We sell low-priced science models to schools, gift shops and hobby shops. We need a small working Stirling engine model for the desk, which runs on the heat of a spirit lamp and drives nothing but itself.

1. It runs on our stock spirit lamp, which is sold separately. The lamp is 34 mm across the foot and its wick ends 25 mm above the foot. It needs a place from which it can't slide.
2. Without the lamp it fits in a space 200 mm long, 100 mm wide and 100 mm high.
3. It weighs no more than 450 g without the lamp.
4. After a minute of heating at most, a flick of the finger starts it. It then runs at 500 to 1,500 rpm for 15 minutes, in rooms of up to 30 °C.
5. Viewers can see the moving parts at work, including those that move and compress the air.
6. The heated end will get sooty and sometimes broken. The owner can take it off, clean it or replace it without tools.
7. People will lift the model by its main structure as well as from below. Allow three times its weight, in any direction.
8. It stands on polished furniture without marking it, and has room for our name on a label of at least 35 x 14 mm.
9. We expect to sell 10,000 a year. This is a cheap product and cost matters a great deal, but it must still look like a proper machine. Final assembly is by hand, with simple tools.

**Design reasoning**

**What the brief means in numbers**

1. **Loads.** I choose a 13 mm bore and a 10 mm stroke, which sweep 133 mm² x 10 mm = 1.33 cm³. I expect a working pressure of 0.1 to 0.2 bar and allow 0.25 bar. That gives 0.025 N/mm² x 133 mm² = 3.3 N on the piston. The 5 g piston assembly adds about 0.7 N at 1,500 rpm, so the drive is sized for 4 N. Lifting is the larger load: 0.45 kg x 9.81 x 3 = 13 N.

**Two cylinders side by side**

2. **Layout.** The displacer, which shifts the air between hot and cold, and the power piston lie in parallel cylinders, 15.5 mm either side of the middle plane. Each has its own crank.
   - Both in one cylinder would save a head. But the displacer rod would then need a sliding seal through the piston, and both linkages would crowd one axis.
   - An upright power cylinder could share one crank pin with a level displacer, but it is too tall. The deck is at 19 mm and a 55 mm wheel puts the shaft at 46.5 mm or more. Even with a 30 mm rod, the piston's crown reaches 94 mm. A head that closes and holds the cylinder needs some 20 mm more, and the limit is 100 mm.

3. **Frame.** One vee-shaped bracket carries the shaft in an eye on one arm and both cylinders on a block on the other, 86 mm apart. The power head and the cooler bear on opposite faces of the block, and the air crosses through it by a 3 mm port. At 1,500 rpm the air moves at about 15 m/s there, a dynamic pressure near 0.001 bar, so a wider port gains little and adds dead volume.

4. **Bracket process.** It is a zinc die casting, since 10,000 a year pays for the die. It parts in the middle plane with 1.5° of draft. The eye, sealing faces and threads are machined, and it is painted with the fits masked. The arms are 4.5 mm thick and about 10 mm deep. The lifting load taken sideways at the eye gives 13 N x 31 mm / 34 mm³ = 12 MPa at the arm's root.

**Keeping the heat at one end**

5. **Hot tube.** A bought borosilicate test tube, 15 mm outside and 13 mm inside, shows the displacer and conducts little. From the flame's centre to the cooler it passes about 0.6 W (1.15 W/mK x 44 mm² x 280 K / 25 mm). A metal tube would hide the displacer.

6. **Tube joint.** The tube pushes by hand into a socket 13 mm deep, over two O-rings 6 mm apart. Cement would prevent cleaning. The socket is 15.1 mm wide, so a 15 mm tube can tilt about half a degree, or 0.3 mm at the displacer's nose. The thinnest tube accepted, 14.9 mm, can move 0.6 mm there. The radial gap is 0.75 mm, and the rod's play takes 0.1 mm more, so the tubes must be gauged and the can's runout still needs a limit before it surely runs free.

7. **Cooler.** It is aluminium with two fins, and also passes heat into the bracket. I estimate 5 W arriving and about 100 cm² of metal shedding it, which holds the cooler near 70 °C in an ordinary room and 80 °C in one of 30 °C. This is still to be tested. Metal that hot burns fingers, so it needs a guard or warning before release.

8. **Displacer.** A deep-drawn stainless can with a 0.3 mm wall weighs about 2.5 g. An aluminium plug closes it and a 3.97 mm stainless rod carries it. The rod runs in a brass guide 18.5 mm long, which supports and seals it.

**A piston that runs dry**

9. **Piston and cylinder.** A ground glass sleeve runs in a lapped glass barrel with 0.03 mm of play. They are bought as a matched pair, need no oil and stay in sight. A slotted aluminium insert, bonded into the sleeve, takes the wrist pin. The barrel pushes onto a spigot with two O-rings, so glass is never clamped on metal.

**Wheels, timing and small pins**

10. **Flywheels.** There are two of turned aluminium, 55 mm across, with a rim 8 mm wide and 4 mm thick. One rim has 9.1 x 10⁻⁶ kg m², so the pair stores 0.1 J at 1,000 rpm. A stroke at 0.1 bar gives 0.013 J. Each hub carries a crank pin at 5 mm radius.

11. **Timing.** The displacer must lead the piston by a quarter turn. Two flats on the shaft, square to each other, take the wheels' set screws, so the assembler has no angle to judge. The key reaches each screw through the rim.

12. **Bearings.** The two flanged ball bearings, 4 x 8 x 3 mm, have rows 6.2 mm apart. The piston pushes 15.5 mm from the middle, so the nearer one carries 4 N x 18.6 / 6.2 = 12 N. Their flanges stop on the eye, and the wheels' bosses leave 0.2 mm of end play.

13. **Connecting rods.** Both are the same 0.8 mm blanking in hard stainless strip, 53 mm between eyes. Short silicone sleeves keep them on the crank pins.

**The base and the lamp**

14. **Base.** Varnished beech, 180 x 90 x 16 mm, gives the look cheaply. A recess 35 mm across and 7 mm deep holds the lamp. It puts the tube 39.5 mm above the lamp's foot, or 14.5 mm above the wick. Two M4 screws come up from below on 12 mm washers, so no thread is cut in wood.

**Making**

- Blanked, drawn or die cut: connecting rods, displacer, label plate.
- Turned from bar: flywheels, cooler, power head, guide, plug and insert. Flats, ports and wheel recesses are milled.
- Ground: shaft and displacer rod. Clearance comes off them, so the bores round them stay at a stock 4 mm.
- Bought: glass, bearings, pins, screws, washers, O-rings and feet. The silicone sleeves are cut from bought tube.

**Assembly**

1. Stick the feet and label on the base. Press the bearings into the bracket and screw it down.
2. Fit the shaft. Press the crank pins into the wheels with retaining compound, fit the wheels and tighten the set screws on the flats.
3. Cement can, plug and rod together. Bond the guide into the cooler, lay in the O-rings, pass the rod through from the tube side, and pin on its connecting rod, with a silicone sleeve on each end of the pin.
4. Press the wrist pin through insert and connecting rod, then bond on the glass piston.
5. Put O-rings and barrel on the power head, slide in the piston and lay in the port seal.
6. Offer the power side to the block, guiding its connecting rod onto the crank pin. Push both M3 cross screws through and fit the crank pin's sleeve.
7. Offer up the cooler, guiding its connecting rod onto the other crank pin. Run the screws into it and fit the last sleeve.
8. Push on the hot tube.

**Check against the brief**

1. Lamp: met for fit, as the 35 mm recess takes the 34 mm foot. Whether its flame heats the tube enough is to be tested with point 4.
2. Size: met, at 181.5 x 90 x 86.5 mm in 200 x 100 x 100 mm. The wheels overhang the base by 1.5 mm, so a knock there meets a wheel first until the base is made 2 mm longer at that end.
3. Mass: met, at 366 g of 450 g.
4. Starting, speed, running time and room temperature: to be tested. Piston and displacer clear their chambers' ends by 1.8 mm or more.
5. Visibility: met. The piston is in sight for its whole stroke, and at least 17 mm of the displacer always shows beyond the cooler.
6. Removable hot end: met for access, with no tools, once the glass is cold. The O-rings' grip is to be tested, as 0.25 bar pushes the tube out with 4.4 N.
7. Lifting: met by calculation. The arms see 12 MPa, and the zinc yields at about 200 MPa. At the sole, 13 N x 40 mm / 6 mm = 87 N works against about 1,700 N of screw preload. Should creep in the wood use that up, the washers press it with 0.5 N/mm², where beech bears about 8.
8. Label: met, with a 41 x 16 mm plate for the 35 x 14 mm asked. Furniture: the rubber feet keep hard parts off it, but whether black rubber stains polish is to be tested.
9. Hand assembly: met, with three hex keys, a hand press and adhesives. Volume: not shown until machine and curing times are worked out. Cost: not costed, and due before release. Looks: to be judged on a sample.

**Trade-offs I accept**

- The displacer shifts 1.04 cm³, less than the piston sweeps. This costs some power; if the engine fails point 4, a shorter piston stroke is the first change to try.
- Only two screws hold both heads. Their clearance lets the cooler tilt 0.5° and the power head 1°, in the plane in which the connecting rods swing.
- The casting is gated at the port block, to keep that gas-tight, so the root of the vee may be somewhat porous. Trial castings must be cut open there.
- The clevis pin floats, held only by its two sleeves.
- The wheels' milled recesses cost machine time.

design.py (build123d, millimetres) builds the pieces and their assembly, and ends with product, the parts list, where each made piece names the folder of its shop programs. Its other words: bodies: what moves as one, the first standing still; joins: how the copies of a body hold; joints: a tree, each at 0 in the pose drawn; loops: pins that close a linkage; order: each copy with the way it comes from, and how far; show: about six seconds of the product at work; gas: the working gas of a hot-air engine; yearly: how many are made in a year; spec: the ratings, loads, sizes and flows of such a product.

FILE: design.py
"""Twin-flywheel gamma Stirling engine on a wooden base."""
from math import cos, radians, sin, sqrt, tan

from build123d import *


# Sizes named X run along the base toward the hot end, those named Y across it.

# Base, feet and label plate
BASE_L, BASE_W, BASE_H = 180, 90, 16
STEP_IN, STEP_H = 6, 3
EDGE_R, CORNER_R, TOP_R, BOTTOM_R = 6, 2, 1, 1.5
RECESS_D, RECESS_DEPTH, RECESS_AT = 35, 7, (64, 16)  # takes the spirit lamp, a loose accessory that is left out
PAD_D, PAD_SOLE_D, PAD_H, PAD_IN = 10, 8.4, 3, 7
LABEL_L, LABEL_W, LABEL_T, LABEL_R, LABEL_AT = 41, 16, 0.5, 1.5, (-61, 29)
BOLT_D, BOLT_LEAD, BOLT_L, BOLT_HEAD_D, BOLT_KEY, BOLT_PITCH = 4, 0.7, 16, 7, 3, 18  # two ISO 4762 M4 from below
BOLT_HOLE, BOLT_SINK_D, BOLT_SINK = 4.5, 13, 8
WASHER_D, WASHER_BORE, WASHER_T = 12, 4.3, 1  # ISO 7093; the wood under it bears 0.7 N m on the screw
SPRING_D, SPRING_B, SPRING_T, SPRING_SPLIT = 7.6, 1.5, 0.9, 0.3  # DIN 127 B, pressed flat; follows the wood as it dries

# Bracket: its origin is the middle of its sole
BRACKET_X, AXIS_H, SPAN = -21, 40, 43
SOLE_L, SOLE_W, FLARE_H, WAIST_L, WAIST_H = 37.5, 12, 9, 24.5, 10
VEE_W, VEE_H, VEE_HOLE_D, VEE_HOLE_FLOOR = 8, 14.5, 6.5, 9.5
ARM_W, ARM_ANGLE, ARM_STEP = 4.5, 36, 0.3
SHOULDER_X, SHOULDER_H, SHOULDER_TOP_X = 18, 19.5, 15  # where the thick root ends
BLOCK_L, BLOCK_W, BLOCK_H, BLOCK_R = 11.5, 11, 19, 2
EYE_D, EYE_W = 18, 8
DRAFT, CORE_DRAFT, CAST_R = 1.5, 2.5, 0.5
SEAM_W, SEAM_H = 0.3, 0.1  # the line that the die's parting leaves
POCKET_L, POCKET_W, POCKET_H = 10, 5.5, 7  # cored out of the sole
BOLT_THREAD, BOLT_DRILL = 9, 12
BEARING_BORE, BEARING_D, BEARING_W, BEARING_RING = 4, 8, 3, 5.2  # flanged ball bearing MF84ZZ
BEARING_FLANGE_D, BEARING_FLANGE_W = 9.2, 0.6  # the flanges stop on the eye's milled faces
SEAT_D = BEARING_D - 0.01  # one reamed bore for both bearings, a light push fit

# Flywheels and shaft
WHEEL_D, RIM_W, RIM_BORE, WEB_T, WHEEL_Y = 55, 8, 47, 1.5, 10
HUB_D, HUB_OUT, WHEEL_EDGE = 15, 4.8, 0.4
WINDOWS, WINDOW_D, WINDOW_CIRCLE = 4, 15, 31
THROW, CRANK_ANGLE, PHASE = 5, 75, 90  # the displacer's crank leads
KEY_HOLE_D, GRUB_D, GRUB_L = 3.5, 3, 4  # ISO 4026 M3 set screw, reached through the rim
BOSS_D, END_PLAY = 5, 0.2  # the boss meets the bearing's inner ring only
SHAFT_D, SHAFT_L = BEARING_BORE - 0.01, 28
FLAT_L, FLAT_DEPTH = 5, 0.4  # two flats keep the timing

# Pins, keepers and connecting rods
PIN_D, CROSS_PIN_L, CRANK_PIN_OUT = 2, 8, 4  # wrist and clevis pins are ISO 2338
PIN_M6, PIN_FREE = PIN_D + 0.005, PIN_D + 0.03  # the m6 pins press into holes reamed PIN_D, and run in these wider ones
CRANK_PIN_L, CRANK_PIN_LEAD, VENT_D = 10, 0.35, 1  # ISO 8734 dowel, pressed down to the vented flat floor of its hole
KEEPER_D, KEEPER_BORE, KEEPER_L = 3, 1.5, 2  # tube as cut, before its pin stretches it
LINK_L, LINK_T, BIG_END_D, SMALL_END_D, SHANK_W, TAPER_L = 53, 0.8, 7, 4, 3, 30
SPARE_HOLES = ((6.5, 3), (13, 2.5))  # distance from the big eye, diameter
SLOT_W, SLOT_DEPTH, SLOT_PIN = 1.2, 5.5, 2.5  # the piston's slot

# Power head and cooler: their origins lie on the cross passage, their flats face +X
HEAD_D, HEAD_L, HEAD_CHAMFER, HEAD_FLAT = 25, 12, 2, 10
SCREW_D, SCREW_LEAD, SCREW_L, SCREW_HEAD_D, SCREW_KEY = 3, 0.5, 30, 5.5, 2.5  # ISO 4762 M3
SCREW_PITCH, SCREW_HOLE = 11, 3.1  # close holes, so that the screws line up both cylinders on the bracket
SCREW_SINK_D, SCREW_SEAT = 6.5, 5
SCREW_THREAD, SCREW_DRILL = 6.5, 8
PORT_D = 3
PORT_RING, PORT_CORD, PORT_SINK_D, PORT_SINK = 4, 1, 5.9, 0.8  # O-ring 4 x 1, gripped by its recess
CORD, GLAND_W, GLAND_DEPTH = 1.5, 2, 1.2  # O-rings squeezed by a fifth
SPIGOT_D, SPIGOT_L, SPIGOT_BORE, SPIGOT_RING = 12.9, 7.5, 4, 10.5
SPIGOT_GLANDS = (2.2, 5.3)  # from the shoulder
FINS, FIN_T, FIN_GAP, FIN_EDGE = 2, 2, 1.6, 0.5
COLLAR_D, COLLAR_L, MOUTH_D, MOUTH_L = 20, 3.5, 17.5, 2
SOCKET_D, SOCKET_L, SOCKET_GLANDS = 15.1, 13, (4, 10)  # from the mouth; it keeps the tube off the displacer
EDGE, LEAD_IN = 0.3, 0.2

# Glass, piston and displacer
CYLINDER_D, BORE, CYLINDER_L = 16, 13, 36
PISTON_D, PISTON_BORE, PISTON_L = BORE - 0.03, 10, 15
TUBE_D, TUBE_BORE, TUBE_L, TUBE_NOSE_R = 15, 13, 47, 6
GLASS_R = 0.45  # fire-polished mouths ride over the O-rings
INSERT_D, INSERT_FLANGE_D, INSERT_FLANGE_L = PISTON_BORE - 0.1, 11.5, 1  # the play lets it grow warm inside the glass
BED_D, BED_L, BED_AT = 9, 6, 7  # groove for the adhesive
CAN_D, CAN_T, CAN_L, CAN_NOSE_R = 11.5, 0.3, 28, 4
PLUG_L, PLUG_FLANGE, BOND = 6, 1, 0.1
GUIDE_BORE, GUIDE_D, GUIDE_L = 4, 7, 14.5
GUIDE_FLANGE_D, GUIDE_FLANGE_L, GUIDE_CONE = 10, 2.5, 3
GUIDE_SEAT_D, GUIDE_SEAT_L, GUIDE_BOND = 7, 4, 0.04  # bonded, which seals it and leaves its bore true
ROD_D, ROD_L = GUIDE_BORE - 0.03, 46
STUD_D, STUD_LEAD, STUD_L, RELIEF_D, RELIEF_L = 3, 0.5, 6, 2.3, 1.3  # M3

# Worked out
DECK_Z = PAD_H + BASE_H
AXIS_Z = DECK_Z + AXIS_H
SHAFT_X, PORT_X = BRACKET_X - SPAN, BRACKET_X + SPAN
CYLINDER_Y = BLOCK_W / 2 + HEAD_FLAT
BOSS_END = WHEEL_Y - EYE_W / 2 - BEARING_FLANGE_W - END_PLAY / 2
CRANK_PIN_IN = CRANK_PIN_L - CRANK_PIN_OUT
FIN_STARTS = [HEAD_L / 2 + FIN_GAP + n * (FIN_T + FIN_GAP) for n in range(FINS)]
COOLER_END = FIN_STARTS[-1] + FIN_T + COLLAR_L
SPIGOT_END = -HEAD_L / 2 - SPIGOT_L
SPIGOT_RINGS = [-HEAD_L / 2 - z for z in SPIGOT_GLANDS]
SOCKET_RINGS = [COOLER_END - z for z in SOCKET_GLANDS]
PLUG_D = CAN_D - 2 * CAN_T - BOND
UP = (Align.CENTER, Align.CENTER, Align.MIN)
DOWN = (Align.CENTER, Align.CENTER, Align.MAX)


def drill(d, depth):
    """A blind hole down from the origin, with the drill's point."""
    with BuildPart() as hole:
        with BuildSketch(Plane.XZ):
            Polygon((0, 0), (0, -depth - d / 2 / tan(radians(59))), (d / 2, -depth), (d / 2, 0), align=None)
        revolve()
    return hole.part


def tapped(d, pitch, thread, depth):
    """A blind tapped hole down from the origin."""
    with BuildPart() as hole:
        add(drill(d - pitch, depth))
        Cylinder(d / 2, thread, align=DOWN)
    return hole.part


def circles(part, d):
    """The circular edges of that diameter."""
    return part.edges().filter_by(GeomType.CIRCLE).filter_by(lambda edge: abs(2 * edge.radius - d) < 1e-4)


def make_base():
    with BuildPart() as base:
        Box(BASE_L, BASE_W, BASE_H - STEP_H, align=UP)
        fillet(base.edges().group_by(Axis.Z)[-1], EDGE_R)
        with BuildSketch():
            RectangleRounded(BASE_L, BASE_W, CORNER_R)
        extrude(amount=BASE_H, mode=Mode.INTERSECT)
        fillet(base.edges().group_by(Axis.Z)[0], BOTTOM_R)
        Box(BASE_L - 2 * STEP_IN, BASE_W - 2 * STEP_IN, BASE_H, align=UP)
        with Locations((*RECESS_AT, BASE_H)):
            Hole(RECESS_D / 2, RECESS_DEPTH)
        fillet(base.edges().group_by(Axis.Z)[-1], TOP_R)
        with Locations(Location((BRACKET_X, 0, 0), (180, 0, 0))), GridLocations(BOLT_PITCH, 0, 2, 1):
            CounterBoreHole(BOLT_HOLE / 2, BOLT_SINK_D / 2, BOLT_SINK)
    return base.part


def make_label_plate():
    with BuildPart() as plate:
        with BuildSketch():
            RectangleRounded(LABEL_L, LABEL_W, LABEL_R)
        extrude(amount=LABEL_T)
    return plate.part


def both_sides(points):
    """An outline from its right half."""
    return points + [(-x, z) for x, z in reversed(points) if x]


def drafted(outline, width):
    """A slab that is drafted both ways from the parting, with rounded edges."""
    with BuildPart() as slab:
        extrude(outline, amount=width / 2, both=True, taper=DRAFT)
        sides = slab.edges().group_by(Axis.Y)
        fillet(sides[0] + sides[-1], CAST_R)
    return slab.part


def bracket_body():
    """The bracket's outside; the die parts at y = 0."""
    slope = tan(radians(ARM_ANGLE))
    top = lambda x: (x, VEE_H + x * slope)
    under = lambda x: (x, WAIST_H + (x - WAIST_L / 2) * slope)
    waist = under(WAIST_L / 2)
    with BuildPart() as body:
        # Flared foot and the thick root of the vee
        with BuildSketch(Plane.XZ) as root:
            Polygon(*both_sides([(SOLE_L - WAIST_L / 2, -WAIST_H), waist, under(SHOULDER_X), (SHOULDER_X, SHOULDER_H),
                                 top(SHOULDER_TOP_X), top(0)]), align=None)
            fillet(root.vertices(), 2 * CAST_R)
        extrude(amount=SOLE_W / 2, both=True, taper=DRAFT)
        with BuildSketch(Plane.YZ) as section:
            Polygon(*both_sides([(SOLE_W / 2, 0), (VEE_W / 2, FLARE_H), (VEE_W / 2, AXIS_H)]), align=None)
            fillet(section.vertices().group_by(Axis.Y)[1], 4 * CAST_R)
        extrude(amount=SOLE_L, both=True, mode=Mode.INTERSECT)
        rims = [edge for edge in body.edges() if abs(edge.center().Y) > VEE_W / 2 - CAST_R and edge.bounding_box().size.Z > 0.01]
        fillet(rims, CAST_R)
        # Thin arms, port block and bearing eye
        with BuildSketch(Plane.XZ, mode=Mode.PRIVATE) as arms:
            Polygon(*both_sides([waist, under(SPAN), top(SPAN), top(0)]), align=None)
            offset(amount=-ARM_STEP, kind=Kind.INTERSECTION)
        add(drafted(arms.sketch, ARM_W))
        with BuildSketch(Plane.XZ, mode=Mode.PRIVATE) as block, Locations((SPAN, AXIS_H)):
            RectangleRounded(BLOCK_L, BLOCK_H, BLOCK_R)
        add(drafted(block.sketch, BLOCK_W))
        fillet(body.edges(Select.NEW), CAST_R)
        with BuildSketch(Plane.XZ, mode=Mode.PRIVATE) as eye, Locations((-SPAN, AXIS_H)):
            Circle(EYE_D / 2)
        add(drafted(eye.sketch, EYE_W))
        fillet(body.edges(Select.NEW), CAST_R)
        # Parting seam, all round but for the sole
        with BuildSketch(Plane.XZ):
            add([outline.sketch_local for outline in (root, arms, block, eye)])
            offset(amount=SEAM_H)
        extrude(amount=SEAM_W / 2, both=True)
        split(bisect_by=Plane.XY)
    return body.part


def bracket_cores():
    """The cored hollows: the hole in the vee and the pocket in the sole."""
    with BuildPart() as vee:
        with BuildSketch(Plane.XY.offset(VEE_HOLE_FLOOR)):
            Circle(VEE_HOLE_D / 2 - (VEE_H - VEE_HOLE_FLOOR) * tan(radians(CORE_DRAFT)))
        extrude(amount=VEE_H, taper=-CORE_DRAFT)
        fillet(vee.edges().group_by(Axis.Z)[0], CAST_R)
    with BuildPart() as sole:
        with BuildSketch():
            SlotOverall(POCKET_L, POCKET_W)
        extrude(amount=POCKET_H, taper=CORE_DRAFT)
        fillet(sole.edges().group_by(Axis.Z)[-1], CAST_R)
    return vee.part, sole.part


def make_bracket():
    with BuildPart() as bracket:
        add(bracket_body())
        add(bracket_cores(), mode=Mode.SUBTRACT)
        with Locations(Plane.XZ.location * Pos(-SPAN, AXIS_H)):
            Hole(SEAT_D / 2)
        chamfer(circles(bracket, SEAT_D), LEAD_IN)
        with Locations(Plane.XZ.location * Pos(SPAN, AXIS_H)):
            Hole(PORT_D / 2)
            with GridLocations(0, SCREW_PITCH, 1, 2):
                Hole(SCREW_HOLE / 2)
        with Locations(Rot(180, 0, 0)), GridLocations(BOLT_PITCH, 0, 2, 1):
            add(tapped(BOLT_D, BOLT_LEAD, BOLT_THREAD, BOLT_DRILL), mode=Mode.SUBTRACT)
    return bracket.part


def make_flywheel():
    """The crank pin stands at +X on the outer face, +Z; the set screw lies opposite."""
    with BuildPart() as wheel:
        Cylinder(WHEEL_D / 2, RIM_W)
        Hole(RIM_BORE / 2)
        Cylinder(HUB_D / 2, 2 * HUB_OUT)
        chamfer(wheel.edges().filter_by(GeomType.CIRCLE), WHEEL_EDGE)
        Cylinder(RIM_BORE / 2, WEB_T)
        Cylinder(BOSS_D / 2, BOSS_END, align=DOWN)
        Hole(BEARING_BORE / 2)
        with PolarLocations(WINDOW_CIRCLE / 2, WINDOWS):
            Hole(WINDOW_D / 2)
        windows = circles(wheel, WINDOW_D).filter_by(lambda edge: edge.arc_center.length > HUB_D / 2)
        chamfer([*windows, circles(wheel, BEARING_BORE).sort_by(Axis.Z)[-1]], LEAD_IN)
        with Locations((THROW, 0, HUB_OUT)):
            CounterSinkHole(PIN_D / 2, PIN_D / 2 + LEAD_IN, CRANK_PIN_IN, 90)
            Hole(VENT_D / 2)
        with Locations(Location((-WHEEL_D / 2, 0, 0), (0, -90, 0))):
            CounterBoreHole(GRUB_D / 2, KEY_HOLE_D / 2, (WHEEL_D - WINDOW_CIRCLE) / 2, WHEEL_D / 2)
    return wheel.part


def make_shaft():
    """The power wheel sits at +Z, the displacer wheel at -Z."""
    with BuildPart() as shaft:
        Cylinder(SHAFT_D / 2, SHAFT_L)
        chamfer(circles(shaft, SHAFT_D), EDGE)
        for z, angle in ((WHEEL_Y, 0), (-WHEEL_Y, PHASE)):
            with Locations(Rot(0, 0, angle) * Pos(-SHAFT_D / 2, 0, z)):
                Box(2 * FLAT_DEPTH, SHAFT_D, FLAT_L, mode=Mode.SUBTRACT)
    return shaft.part


def link_outline():
    with BuildSketch() as outline:
        Circle(BIG_END_D / 2)
        Polygon((0, -BIG_END_D / 2), (TAPER_L, -SHANK_W / 2), (LINK_L, -SHANK_W / 2),
                (LINK_L, SHANK_W / 2), (TAPER_L, SHANK_W / 2), (0, BIG_END_D / 2), align=None)
        with Locations((LINK_L, 0)):
            Circle(SMALL_END_D / 2)
    return outline.sketch


def make_connecting_rod():
    with BuildPart() as link:
        extrude(link_outline(), amount=LINK_T / 2, both=True)
        for x, d in ((0, PIN_FREE), *SPARE_HOLES, (LINK_L, PIN_FREE)):
            with Locations((x, 0)):
                Hole(d / 2)
    return link.part


def make_keeper():
    return sleeve(KEEPER_D, KEEPER_BORE, KEEPER_L)


ON_FLAT = Location((HEAD_FLAT, 0, 0), (0, 90, 0))


def head_blank():
    """What power head and cooler share: a chamfered disc with a flat, a port and the recess for its seal."""
    with BuildPart() as blank:
        Cylinder(HEAD_D / 2, HEAD_L)
        chamfer(circles(blank, HEAD_D), HEAD_CHAMFER)
        split(bisect_by=Plane.YZ.offset(HEAD_FLAT), keep=Keep.BOTTOM)
        with Locations(ON_FLAT):
            CounterBoreHole(PORT_D / 2, PORT_SINK_D / 2, PORT_SINK, HEAD_FLAT)
    return blank.part


def make_power_head():
    with BuildPart() as head:
        add(head_blank())
        with Locations((0, 0, SPIGOT_END)):
            Cylinder(SPIGOT_D / 2, SPIGOT_L, align=UP)
        chamfer(circles(head, SPIGOT_D).sort_by(Axis.Z)[0], EDGE)
        with Locations(*[(0, 0, z - GLAND_W / 2) for z in SPIGOT_RINGS]):
            add(sleeve(BORE, BORE - 2 * GLAND_DEPTH, GLAND_W), mode=Mode.SUBTRACT)
        with Locations(Location((0, 0, SPIGOT_END), (180, 0, 0))):
            add(drill(SPIGOT_BORE, PORT_D / 2 - SPIGOT_END), mode=Mode.SUBTRACT)
        with Locations(Location((-HEAD_D / 2, 0, 0), (0, -90, 0))), GridLocations(0, SCREW_PITCH, 1, 2):
            CounterBoreHole(SCREW_HOLE / 2, SCREW_SINK_D / 2, HEAD_D / 2 - SCREW_SEAT)
    return head.part


def make_cooler():
    with BuildPart() as cooler:
        with Locations(*[(0, 0, z) for z in FIN_STARTS]):
            Cylinder(HEAD_D / 2, FIN_T, align=UP)
        chamfer(circles(cooler, HEAD_D), FIN_EDGE)
        with Locations((0, 0, HEAD_L / 2)):
            Cylinder(COLLAR_D / 2, COOLER_END - HEAD_L / 2, align=UP)
        chamfer(circles(cooler, COLLAR_D).sort_by(Axis.Z)[-1], EDGE)
        add(head_blank())
        # Socket for the hot tube, whose floor ends the cold chamber, and the seat of the guide
        with Locations((0, 0, COOLER_END)):
            CounterBoreHole(SOCKET_D / 2, MOUTH_D / 2, MOUTH_L, SOCKET_L)
            Hole(GUIDE_SEAT_D / 2)
        chamfer([circles(cooler, SOCKET_D).sort_by(Axis.Z)[-1], circles(cooler, GUIDE_SEAT_D).sort_by(Axis.Z)[0]], EDGE)
        with Locations(*[(0, 0, z) for z in SOCKET_RINGS]):
            Cylinder(TUBE_D / 2 + GLAND_DEPTH, GLAND_W, mode=Mode.SUBTRACT)
        with Locations(ON_FLAT), GridLocations(0, SCREW_PITCH, 1, 2):
            add(tapped(SCREW_D, SCREW_LEAD, SCREW_THREAD, SCREW_DRILL), mode=Mode.SUBTRACT)
    return cooler.part


def make_guide():
    """Its shoulder is at z = 0, and the part that is bonded into the cooler above it."""
    seat_d = GUIDE_SEAT_D - GUIDE_BOND
    with BuildPart() as guide:
        with BuildSketch(Plane.XZ):
            Polygon((0, -GUIDE_L), (GUIDE_D / 2, -GUIDE_L), (GUIDE_D / 2, -GUIDE_FLANGE_L - GUIDE_CONE),
                    (GUIDE_FLANGE_D / 2, -GUIDE_FLANGE_L), (GUIDE_FLANGE_D / 2, 0),
                    (seat_d / 2, 0), (seat_d / 2, GUIDE_SEAT_L), (0, GUIDE_SEAT_L), align=None)
        revolve()
        chamfer([circles(guide, GUIDE_D).sort_by(Axis.Z)[0], circles(guide, seat_d).sort_by(Axis.Z)[-1]], EDGE)
        Hole(GUIDE_BORE / 2)
    return guide.part


def fork_room(pin_hole):
    """The slot and the cross hole for a connecting rod's small end."""
    with BuildPart() as room:
        Box(SLOT_W, BORE, 2 * SLOT_DEPTH)
        with Locations(Location((0, 0, SLOT_PIN), (0, 90, 0))):
            Cylinder(pin_hole / 2, BORE)
    return room.part


def make_displacer_rod():
    with BuildPart() as rod:
        Cylinder(ROD_D / 2, ROD_L, align=UP)
        chamfer(circles(rod, ROD_D).sort_by(Axis.Z)[0], EDGE)
        add(fork_room(PIN_FREE), mode=Mode.SUBTRACT)
        with Locations((0, 0, ROD_L)):
            Cylinder(RELIEF_D / 2, RELIEF_L, align=UP)
        with Locations((0, 0, ROD_L + STUD_L)):
            Cylinder(STUD_D / 2, STUD_L - RELIEF_L, align=DOWN)
        chamfer(circles(rod, STUD_D).sort_by(Axis.Z)[-1], EDGE)
    return rod.part


def make_piston_insert():
    """Two lands centre the glass, which stops on the flange at z = 0."""
    with BuildPart() as insert:
        Cylinder(INSERT_D / 2, PISTON_L, align=UP)
        Cylinder(INSERT_FLANGE_D / 2, INSERT_FLANGE_L, align=DOWN)
        chamfer([circles(insert, INSERT_D).sort_by(Axis.Z)[-1], circles(insert, INSERT_FLANGE_D).sort_by(Axis.Z)[0]], EDGE)
        with Locations((0, 0, BED_AT)):
            add(sleeve(PISTON_BORE, BED_D, BED_L), mode=Mode.SUBTRACT)
        add(fork_room(PIN_D), mode=Mode.SUBTRACT)
    return insert.part


def make_displacer_plug():
    with BuildPart() as plug:
        Cylinder(CAN_D / 2, PLUG_FLANGE, align=UP)
        Cylinder(PLUG_D / 2, PLUG_L, align=UP)
        chamfer(circles(plug, PLUG_D).sort_by(Axis.Z)[-1], EDGE)
        Hole(STUD_D / 2)
    return plug.part


def make_displacer():
    return closed_tube(CAN_D, CAN_T, CAN_L, CAN_NOSE_R)


def sleeve(d, bore, length):
    with BuildPart() as part:
        Cylinder(d / 2, length, align=UP)
        Hole(bore / 2)
    return part.part


def closed_tube(d, wall, length, nose_r):
    with BuildPart() as part:
        Cylinder(d / 2, length, align=UP)
        fillet(part.edges().sort_by(Axis.Z)[-1], nose_r)
        offset(amount=-wall, openings=part.faces().sort_by(Axis.Z)[0])
    return part.part


# Bought parts: threads, balls and shields are not drawn
def make_hot_tube():
    with BuildPart() as tube:
        add(closed_tube(TUBE_D, (TUBE_D - TUBE_BORE) / 2, TUBE_L, TUBE_NOSE_R))
        fillet(tube.edges().group_by(Axis.Z)[0], GLASS_R)
    return tube.part


def make_power_cylinder():
    with BuildPart() as barrel:
        add(sleeve(CYLINDER_D, BORE, CYLINDER_L))
        fillet(barrel.edges().filter_by(GeomType.CIRCLE), GLASS_R)
    return barrel.part


def make_piston():
    with BuildPart() as piston:
        add(sleeve(PISTON_D, PISTON_BORE, PISTON_L))
        chamfer(circles(piston, PISTON_BORE), LEAD_IN)
    return piston.part

def make_spring_washer():
    with BuildPart() as washer:
        add(sleeve(SPRING_D, SPRING_D - 2 * SPRING_B, SPRING_T))
        with Locations(Location((SPRING_D / 2, 0, SPRING_T / 2), (30, 0, 0))):
            Box(SPRING_D / 2, SPRING_SPLIT, 4 * SPRING_T, mode=Mode.SUBTRACT)
    return washer.part


def make_cap_screw(d, length, head_d, key):
    with BuildPart() as screw:
        Cylinder(head_d / 2, d, align=UP)
        chamfer(screw.edges().sort_by(Axis.Z)[-1], d / 12)
        Cylinder(d / 2, length, align=DOWN)
        with BuildSketch(Plane.XY.offset(d)):
            RegularPolygon(key / 2, 6, major_radius=False)
        extrude(amount=-0.55 * d, mode=Mode.SUBTRACT)
    return screw.part


def make_set_screw():
    with BuildPart() as screw:
        Cylinder(GRUB_D / 2, GRUB_L, align=DOWN)
        chamfer(screw.edges().sort_by(Axis.Z)[0], EDGE)
        with BuildSketch():
            RegularPolygon(GRUB_D / 4, 6, major_radius=False)
        extrude(amount=-GRUB_D / 2, mode=Mode.SUBTRACT)
    return screw.part


def make_pin(length):
    with BuildPart() as pin:
        Cylinder(PIN_M6 / 2, length, align=UP)
        chamfer(circles(pin, PIN_M6), PIN_D / 10)
    return pin.part


def make_crank_pin():
    with BuildPart() as pin:
        Cone(PIN_M6 / 2 - CRANK_PIN_LEAD * tan(radians(15)), PIN_M6 / 2, CRANK_PIN_LEAD, align=UP)
        extrude(pin.faces().sort_by(Axis.Z)[-1], amount=CRANK_PIN_L - CRANK_PIN_LEAD)
        fillet(pin.edges().sort_by(Axis.Z)[-1], 0.08 * PIN_D)
    return pin.part


def make_o_ring(bore, cord):
    with BuildPart() as ring:
        Torus((bore + cord) / 2, cord / 2)
    return ring.part


def make_foot():
    with BuildPart() as foot:
        Cone(PAD_SOLE_D / 2, PAD_D / 2, PAD_H, align=DOWN)
    return foot.part


def make_outer_ring():
    with BuildPart() as ring:
        Cylinder(BEARING_D / 2, BEARING_W, align=UP)
        with Locations((0, 0, BEARING_W)):
            Cylinder(BEARING_FLANGE_D / 2, BEARING_FLANGE_W, align=DOWN)
        Hole(BEARING_RING / 2 + 0.1)
    return ring.part


def make_inner_ring():
    return sleeve(BEARING_RING, BEARING_BORE, BEARING_W)


# Places: the base lies along the frame's y, with the hot end in front
POWER, HOT = SIDES = (-1, 1)
LEFT, RIGHT, FRONT, BACK, BELOW = (-1, 0, 0), (1, 0, 0), (0, -1, 0), (0, 1, 0), (0, 0, -1)
ON_BASE = Rot(0, 0, -90)


def spot(x, y, z):
    """A point of the frame, from its X along the base and its Y across it."""
    return Vector(y, -x, z)


def crank_way(side):
    angle = radians(CRANK_ANGLE + PHASE * (side == HOT))
    return spot(cos(angle), 0, sin(angle))


def big_end(side):
    return spot(SHAFT_X, side * CYLINDER_Y, AXIS_Z) + crank_way(side) * THROW


def small_end_x(side):
    pin = crank_way(side) * THROW
    return SHAFT_X - pin.Y + sqrt(LINK_L**2 - pin.Z**2)


def small_end(side):
    return spot(small_end_x(side), side * CYLINDER_Y, AXIS_Z)


def on_shaft(side, y):
    """Z points outward along the shaft, X to that side's crank pin."""
    return Plane(spot(SHAFT_X, side * y, AXIS_Z), x_dir=crank_way(side), z_dir=(side, 0, 0)).location


def on_cylinder(side, x):
    """Z points along the cylinder toward the hot end, X to the bracket."""
    return Plane(spot(x, side * CYLINDER_Y, AXIS_Z), x_dir=(-side, 0, 0), z_dir=FRONT).location


def on_link(side):
    return Plane(big_end(side), x_dir=small_end(side) - big_end(side), z_dir=(side, 0, 0)).location


if __name__ == "__main__":
    wheels = [on_shaft(side, WHEEL_Y) for side in SIDES]
    bearings = [on_shaft(side, EYE_W / 2 + BEARING_FLANGE_W - BEARING_W) for side in SIDES]
    head, cooler = (on_cylinder(side, PORT_X) for side in SIDES)
    piston, rod = (on_cylinder(side, small_end_x(side) - SLOT_PIN) for side in SIDES)
    across = Location((-CROSS_PIN_L / 2, 0, SLOT_PIN), (0, 90, 0))
    bolts = [ON_BASE * Location((BRACKET_X + x, 0, PAD_H + BOLT_SINK), (180, 0, 0)) for x in (-BOLT_PITCH / 2, BOLT_PITCH / 2)]
    screws = [head * Location((-SCREW_SEAT, y, 0), (0, -90, 0)) for y in (-SCREW_PITCH / 2, SCREW_PITCH / 2)]
    feet = GridLocations(BASE_W - 2 * PAD_IN, BASE_L - 2 * PAD_IN, 2, 2)
    grub_top = FLAT_DEPTH - SHAFT_D / 2 - GRUB_L
    flywheel, link, keeper, cross_pin = make_flywheel(), make_connecting_rod(), make_keeper(), make_pin(CROSS_PIN_L)
    assembly = Compound(children=[
        ON_BASE * Pos(0, 0, PAD_H) * make_base(),  # Base-1
        *[Pos(0, 0, PAD_H) * at * make_foot() for at in feet],  # Foot
        ON_BASE * Pos(*LABEL_AT, DECK_Z) * make_label_plate(),  # Label plate-1
        ON_BASE * Pos(BRACKET_X, 0, DECK_Z) * make_bracket(),  # Bracket-1
        *[at * sleeve(WASHER_D, WASHER_BORE, WASHER_T) for at in bolts],  # Washer
        *[at * Pos(0, 0, WASHER_T) * make_spring_washer() for at in bolts],  # Spring washer
        *[at * Pos(0, 0, WASHER_T + SPRING_T) * make_cap_screw(BOLT_D, BOLT_L, BOLT_HEAD_D, BOLT_KEY) for at in bolts],  # Base screw
        *[at * make_outer_ring() for at in bearings],  # Bearing outer ring
        *[at * make_inner_ring() for at in bearings],  # Bearing inner ring
        on_shaft(POWER, 0) * make_shaft(),  # Shaft-1
        *[at * flywheel for at in wheels],  # Flywheel
        *[at * Location((grub_top, 0, 0), (0, -90, 0)) * make_set_screw() for at in wheels],  # Set screw
        *[at * Pos(THROW, 0, HUB_OUT - CRANK_PIN_IN) * make_crank_pin() for at in wheels],  # Crank pin
        *[at * Pos(THROW, 0, HUB_OUT + CRANK_PIN_OUT - KEEPER_L) * keeper for at in wheels],  # Keeper
        *[on_link(side) * link for side in SIDES],  # Connecting rod
        head * make_power_head(),  # Power head-1
        *[head * Pos(0, 0, z) * make_o_ring(SPIGOT_RING, CORD) for z in SPIGOT_RINGS],  # Cylinder seal
        head * Pos(0, 0, -HEAD_L / 2 - CYLINDER_L) * make_power_cylinder(),  # Power cylinder-1
        piston * make_piston(),  # Piston-1
        piston * make_piston_insert(),  # Piston insert-1
        piston * across * cross_pin,  # Wrist pin-1
        cooler * make_cooler(),  # Cooler-1
        cooler * Pos(0, 0, -HEAD_L / 2) * make_guide(),  # Guide-1
        *[cooler * Pos(0, 0, z) * make_o_ring(TUBE_D, CORD) for z in SOCKET_RINGS],  # Tube seal
        cooler * Pos(0, 0, COOLER_END - SOCKET_L) * make_hot_tube(),  # Hot tube-1
        rod * make_displacer_rod(),  # Displacer rod-1
        rod * Pos(0, 0, ROD_L) * make_displacer_plug(),  # Displacer plug-1
        rod * Pos(0, 0, ROD_L + PLUG_FLANGE) * make_displacer(),  # Displacer-1
        rod * across * cross_pin,  # Clevis pin-1
        *[rod * across * Pos(0, 0, z) * keeper for z in (0, CROSS_PIN_L - KEEPER_L)],  # Keeper
        *[at * ON_FLAT * Pos(0, 0, -PORT_SINK / 2) * make_o_ring(PORT_RING, PORT_CORD) for at in (head, cooler)],  # Port seal
        *[at * make_cap_screw(SCREW_D, SCREW_L, SCREW_HEAD_D, SCREW_KEY) for at in screws],  # Cross screw
    ])


def made(folder, material, finish, **more):
    return {"folder": folder, "material": material, "finish": finish, **more}


def glass(name, finish, grams):
    return {"bought": name, "material": "glass", "finish": finish, "grams": grams}


def seal(bore, cord):
    return {"bought": f"ORING {bore}x{cord}", "material": "silicone", "finish": "#d8dad8 silicone"}


def put(copies, way=(0, 0, 1), travel=20):
    return {"put": copies.split(", "), "from": list(way), "travel": travel}


def stud(z0, z1, male):
    return [{"male": male, "d": STUD_D, "pitch": STUD_LEAD, "from": [0, 0, z0], "to": [0, 0, z1]}]


ALU = "aluminium 6061-T6"
BEARING = {"bought": f"flanged ball bearing MF84ZZ, {BEARING_BORE} x {BEARING_D} x {BEARING_W}, lightly oiled",
           "material": "bearing steel 100Cr6", "finish": "steel"}
product = {
    "name": "Twin-flywheel Stirling engine model",
    "yearly": 10000,
    "pieces": {
        "Base": made("base", "beech", "#6b1c10 varnish"),
        "Label plate": made("label_plate", "ABS", "black plastic"),
        "Bracket": made("bracket", "zinc", "#6c7074 paint"),  # Zamak 3
        "Flywheel": made("flywheel", ALU, "aluminium"),
        "Shaft": made("shaft", "stainless steel 303", "stainless steel"),
        "Connecting rod": made("connecting_rod", "stainless spring steel 301", "stainless steel"),
        "Keeper": made("keeper", "silicone", "clear"),
        "Power head": made("power_head", ALU, "aluminium"),
        "Piston insert": made("piston_insert", ALU, "aluminium"),
        "Cooler": made("cooler", ALU, "aluminium"),
        "Guide": made("guide", "brass C360", "brass"),
        "Displacer rod": made("displacer_rod", "stainless steel 303", "stainless steel", threads=stud(ROD_L + RELIEF_L, ROD_L + STUD_L, True)),
        "Displacer plug": made("displacer_plug", ALU, "aluminium", threads=stud(0, PLUG_L, False)),
        "Displacer": made("displacer", "stainless steel 304", "polished stainless steel"),
        "Hot tube": glass(f"borosilicate test tube {TUBE_D} x {TUBE_L}, outside gauged +0.05/-0.1", "clear", 4.8),
        "Power cylinder": glass(f"lapped glass barrel {CYLINDER_D} x {BORE} x {CYLINDER_L}", "clear", 5.5),
        "Piston": glass(f"ground glass plunger tube {BORE} x {PISTON_BORE} x {PISTON_L}, matched to its barrel", "#e2e4e6 plastic", 1.8),
        "Cylinder seal": seal(SPIGOT_RING, CORD),
        "Tube seal": seal(TUBE_D, CORD),
        "Port seal": seal(PORT_RING, PORT_CORD),
        "Bearing outer ring": BEARING | {"grams": 0.45},
        "Bearing inner ring": BEARING | {"grams": 0.2},
        "Crank pin": {"bought": f"hardened dowel pin {PIN_D} m6 x {CRANK_PIN_L}, stainless steel C1, ISO 8734",
                      "material": "hardened stainless steel 420, 50 HRC", "finish": "stainless steel", "grams": 0.25},
        "Wrist pin": {"bought": f"ISO2338 {PIN_D}x{CROSS_PIN_L}"},
        "Clevis pin": {"bought": f"ISO2338 {PIN_D}x{CROSS_PIN_L}"},
        "Set screw": {"bought": f"ISO4026 M{GRUB_D}x{GRUB_L}"},
        "Cross screw": {"bought": f"ISO4762 M{SCREW_D}x{SCREW_L}", "finish": "stainless steel"},
        "Base screw": {"bought": f"ISO4762 M{BOLT_D}x{BOLT_L}"},
        "Washer": {"bought": f"large or penny washer ISO7093 M{BOLT_D}, {WASHER_D} x {WASHER_T}, zinc steel",
                   "material": "mild steel", "finish": "zinc steel", "grams": 0.77},
        "Spring washer": {"bought": f"spring lock washer M{BOLT_D}, DIN 127 B, 4.1 x {SPRING_D} x {SPRING_T}",
                          "material": "zinc steel", "finish": "zinc steel", "grams": 0.19},
        "Foot": {"bought": f"FOOT {PAD_D}x{PAD_H}", "finish": "black rubber"},
    },
    "bodies": {  # the clevis pin also floats in its holes
        "frame": ["Base-1"],
        "crank": ["Shaft-1", *[f"{name}-{n}" for n in (1, 2) for name in ("Bearing inner ring", "Flywheel", "Set screw", "Crank pin", "Keeper")]],
        "power link": ["Connecting rod-1"],
        "displacer link": ["Connecting rod-2"],
        "piston": ["Piston-1", "Piston insert-1", "Wrist pin-1"],
        "displacer": ["Displacer rod-1", "Displacer plug-1", "Displacer-1", "Clevis pin-1", "Keeper-3", "Keeper-4"],
    },
    "joins": [
        *[[f"Bearing outer ring-{n}", "Bracket-1", "press"] for n in (1, 2)],
        ["Wrist pin-1", "Piston insert-1", "press"],
        # H7/m6, pressed in wet with retaining compound, which holds a pin at the loose end of that fit
        *[[f"Crank pin-{n}", f"Flywheel-{n}", how] for n in (1, 2) for how in ("press", "glue")],
        # Rubber that grips by its stretch or squeeze, and is pushed on and pulled off by hand
        *[[f"Keeper-{n}", f"Crank pin-{n}", "press"] for n in (1, 2)],
        *[[f"Keeper-{n}", "Clevis pin-1", "press"] for n in (3, 4)],
        *[["Power cylinder-1", f"Cylinder seal-{n}", "press"] for n in (1, 2)],
        *[["Hot tube-1", f"Tube seal-{n}", "press"] for n in (1, 2)],
        # Self-adhesive backs
        *[[f"Foot-{n}", "Base-1", "glue"] for n in (1, 2, 3, 4)],
        ["Label plate-1", "Base-1", "glue"],
        # Retaining compound for 150 C; the cooler runs near 70 C
        ["Guide-1", "Cooler-1", "glue"],
        # Screwed joints with a removable thread locker for 150 C
        *[[f"{screw}-{n}", into, "glue"] for n in (1, 2)
          for screw, into in (("Set screw", f"Flywheel-{n}"), ("Cross screw", "Cooler-1"), ("Base screw", "Bracket-1"))],
        # Silicone adhesive, which fills the insert's groove and seals it
        ["Piston insert-1", "Piston-1", "glue"],
        # High-temperature epoxy cement for 250 C, which also locks and seals the rod's thread; the plug runs near 130 C
        ["Displacer-1", "Displacer plug-1", "glue"],
        ["Displacer rod-1", "Displacer plug-1", "glue"],
    ],
    "joints": [
        {"name": "crank", "type": "hinge", "on": "frame", "moves": "crank", "at": list(spot(SHAFT_X, 0, AXIS_Z)), "axis": list(LEFT)},
        {"name": "power big end", "type": "hinge", "on": "crank", "moves": "power link", "at": list(big_end(POWER)), "axis": list(LEFT)},
        {"name": "displacer big end", "type": "hinge", "on": "crank", "moves": "displacer link", "at": list(big_end(HOT)), "axis": list(LEFT)},
        *[{"name": name, "type": "slide", "on": "frame", "moves": name, "at": list(small_end(side)), "axis": list(FRONT),
           "range": [SHAFT_X + LINK_L + x - small_end_x(side) for x in (-THROW, THROW)]}
          for name, side in (("piston", POWER), ("displacer", HOT))],
    ],
    "loops": [
        {"between": ["power link", "piston"], "at": list(small_end(POWER)), "axis": list(LEFT)},
        {"between": ["displacer link", "displacer"], "at": list(small_end(HOT)), "axis": list(LEFT)},
    ],
    "gas": {"crank": "crank", "turns": 1, "seed": list(spot(PORT_X, 0, AXIS_Z)),
            "box": [list(spot(PORT_X + COOLER_END + TUBE_L - SOCKET_L, -CYLINDER_Y - CYLINDER_D / 2, AXIS_Z - COLLAR_D / 2)),
                    list(spot(SHAFT_X + LINK_L - THROW, CYLINDER_Y + COLLAR_D / 2, AXIS_Z + COLLAR_D / 2))],
            "hot_from": list(spot(RECESS_AT[0] - RECESS_D / 2, CYLINDER_Y, AXIS_Z)), "hot_way": list(FRONT)},
    "order": [
        put("Base-1"),
        put("Foot-1, Foot-2, Foot-3, Foot-4", BELOW),
        put("Label plate-1"),
        {"group": "bracket", "steps": [
            put("Bracket-1"), put("Bearing outer ring-1, Bearing inner ring-1", LEFT), put("Bearing outer ring-2, Bearing inner ring-2", RIGHT)]},
        put("@bracket"),
        put("Washer-1, Washer-2", BELOW),
        put("Spring washer-1, Spring washer-2", BELOW),
        put("Base screw-1, Base screw-2", BELOW, 30),
        put("Shaft-1", LEFT, 30),
        *[step for n, side, way in ((1, POWER, LEFT), (2, HOT, RIGHT)) for step in (
            {"group": f"wheel {n}", "steps": [put(f"Flywheel-{n}"), put(f"Crank pin-{n}", way)]},
            put(f"@wheel {n}", way),
            put(f"Set screw-{n}", -crank_way(side), 30))],
        {"group": "displacer", "steps": [put("Displacer plug-1"), put("Displacer-1", FRONT), put("Displacer rod-1", BACK)]},
        {"group": "hot side", "steps": [
            put("Cooler-1"), put("Guide-1", BACK), put("Tube seal-1, Tube seal-2", FRONT), put("@displacer", FRONT, 70),
            put("Connecting rod-2", BACK), put("Clevis pin-1", RIGHT),
            put("Keeper-3", RIGHT, 5), put("Keeper-4", LEFT, 5), put("Port seal-2", LEFT, 5)]},
        {"group": "piston", "steps": [
            put("Piston insert-1"), put("Connecting rod-1", BACK), put("Wrist pin-1", LEFT), put("Piston-1", FRONT)]},
        {"group": "power side", "steps": [
            put("Power head-1"), put("Cylinder seal-1, Cylinder seal-2", BACK), put("Power cylinder-1", BACK),
            put("@piston", BACK, 30), put("Port seal-1", RIGHT, 5)]},
        # The screws go through head and block first and carry the power side; they are run into the cooler as it is offered up
        put("@power side", LEFT),
        put("Cross screw-1, Cross screw-2", LEFT, 40),
        put("Keeper-1", LEFT, 5),
        put("@hot side", RIGHT),
        put("Keeper-2", RIGHT, 5),
        put("Hot tube-1", FRONT, 40),
    ],
    "show": [{"move": {"crank": 360}, "seconds": 2}, {"move": {"crank": 2520}, "seconds": 4, "steady": True}],
    "spec": {"size": [BASE_W, BASE_L, 90],
             # Only the tip, in the lamp's flame, is this hot; 5 W reach the sealed end and hold it near 70 C
             "hot": {"Hot tube-1": 350},
             "loads": [{"in": "Hot tube-1", "bar": 0.25}, {"in": "Power cylinder-1", "bar": 0.25}]},
}
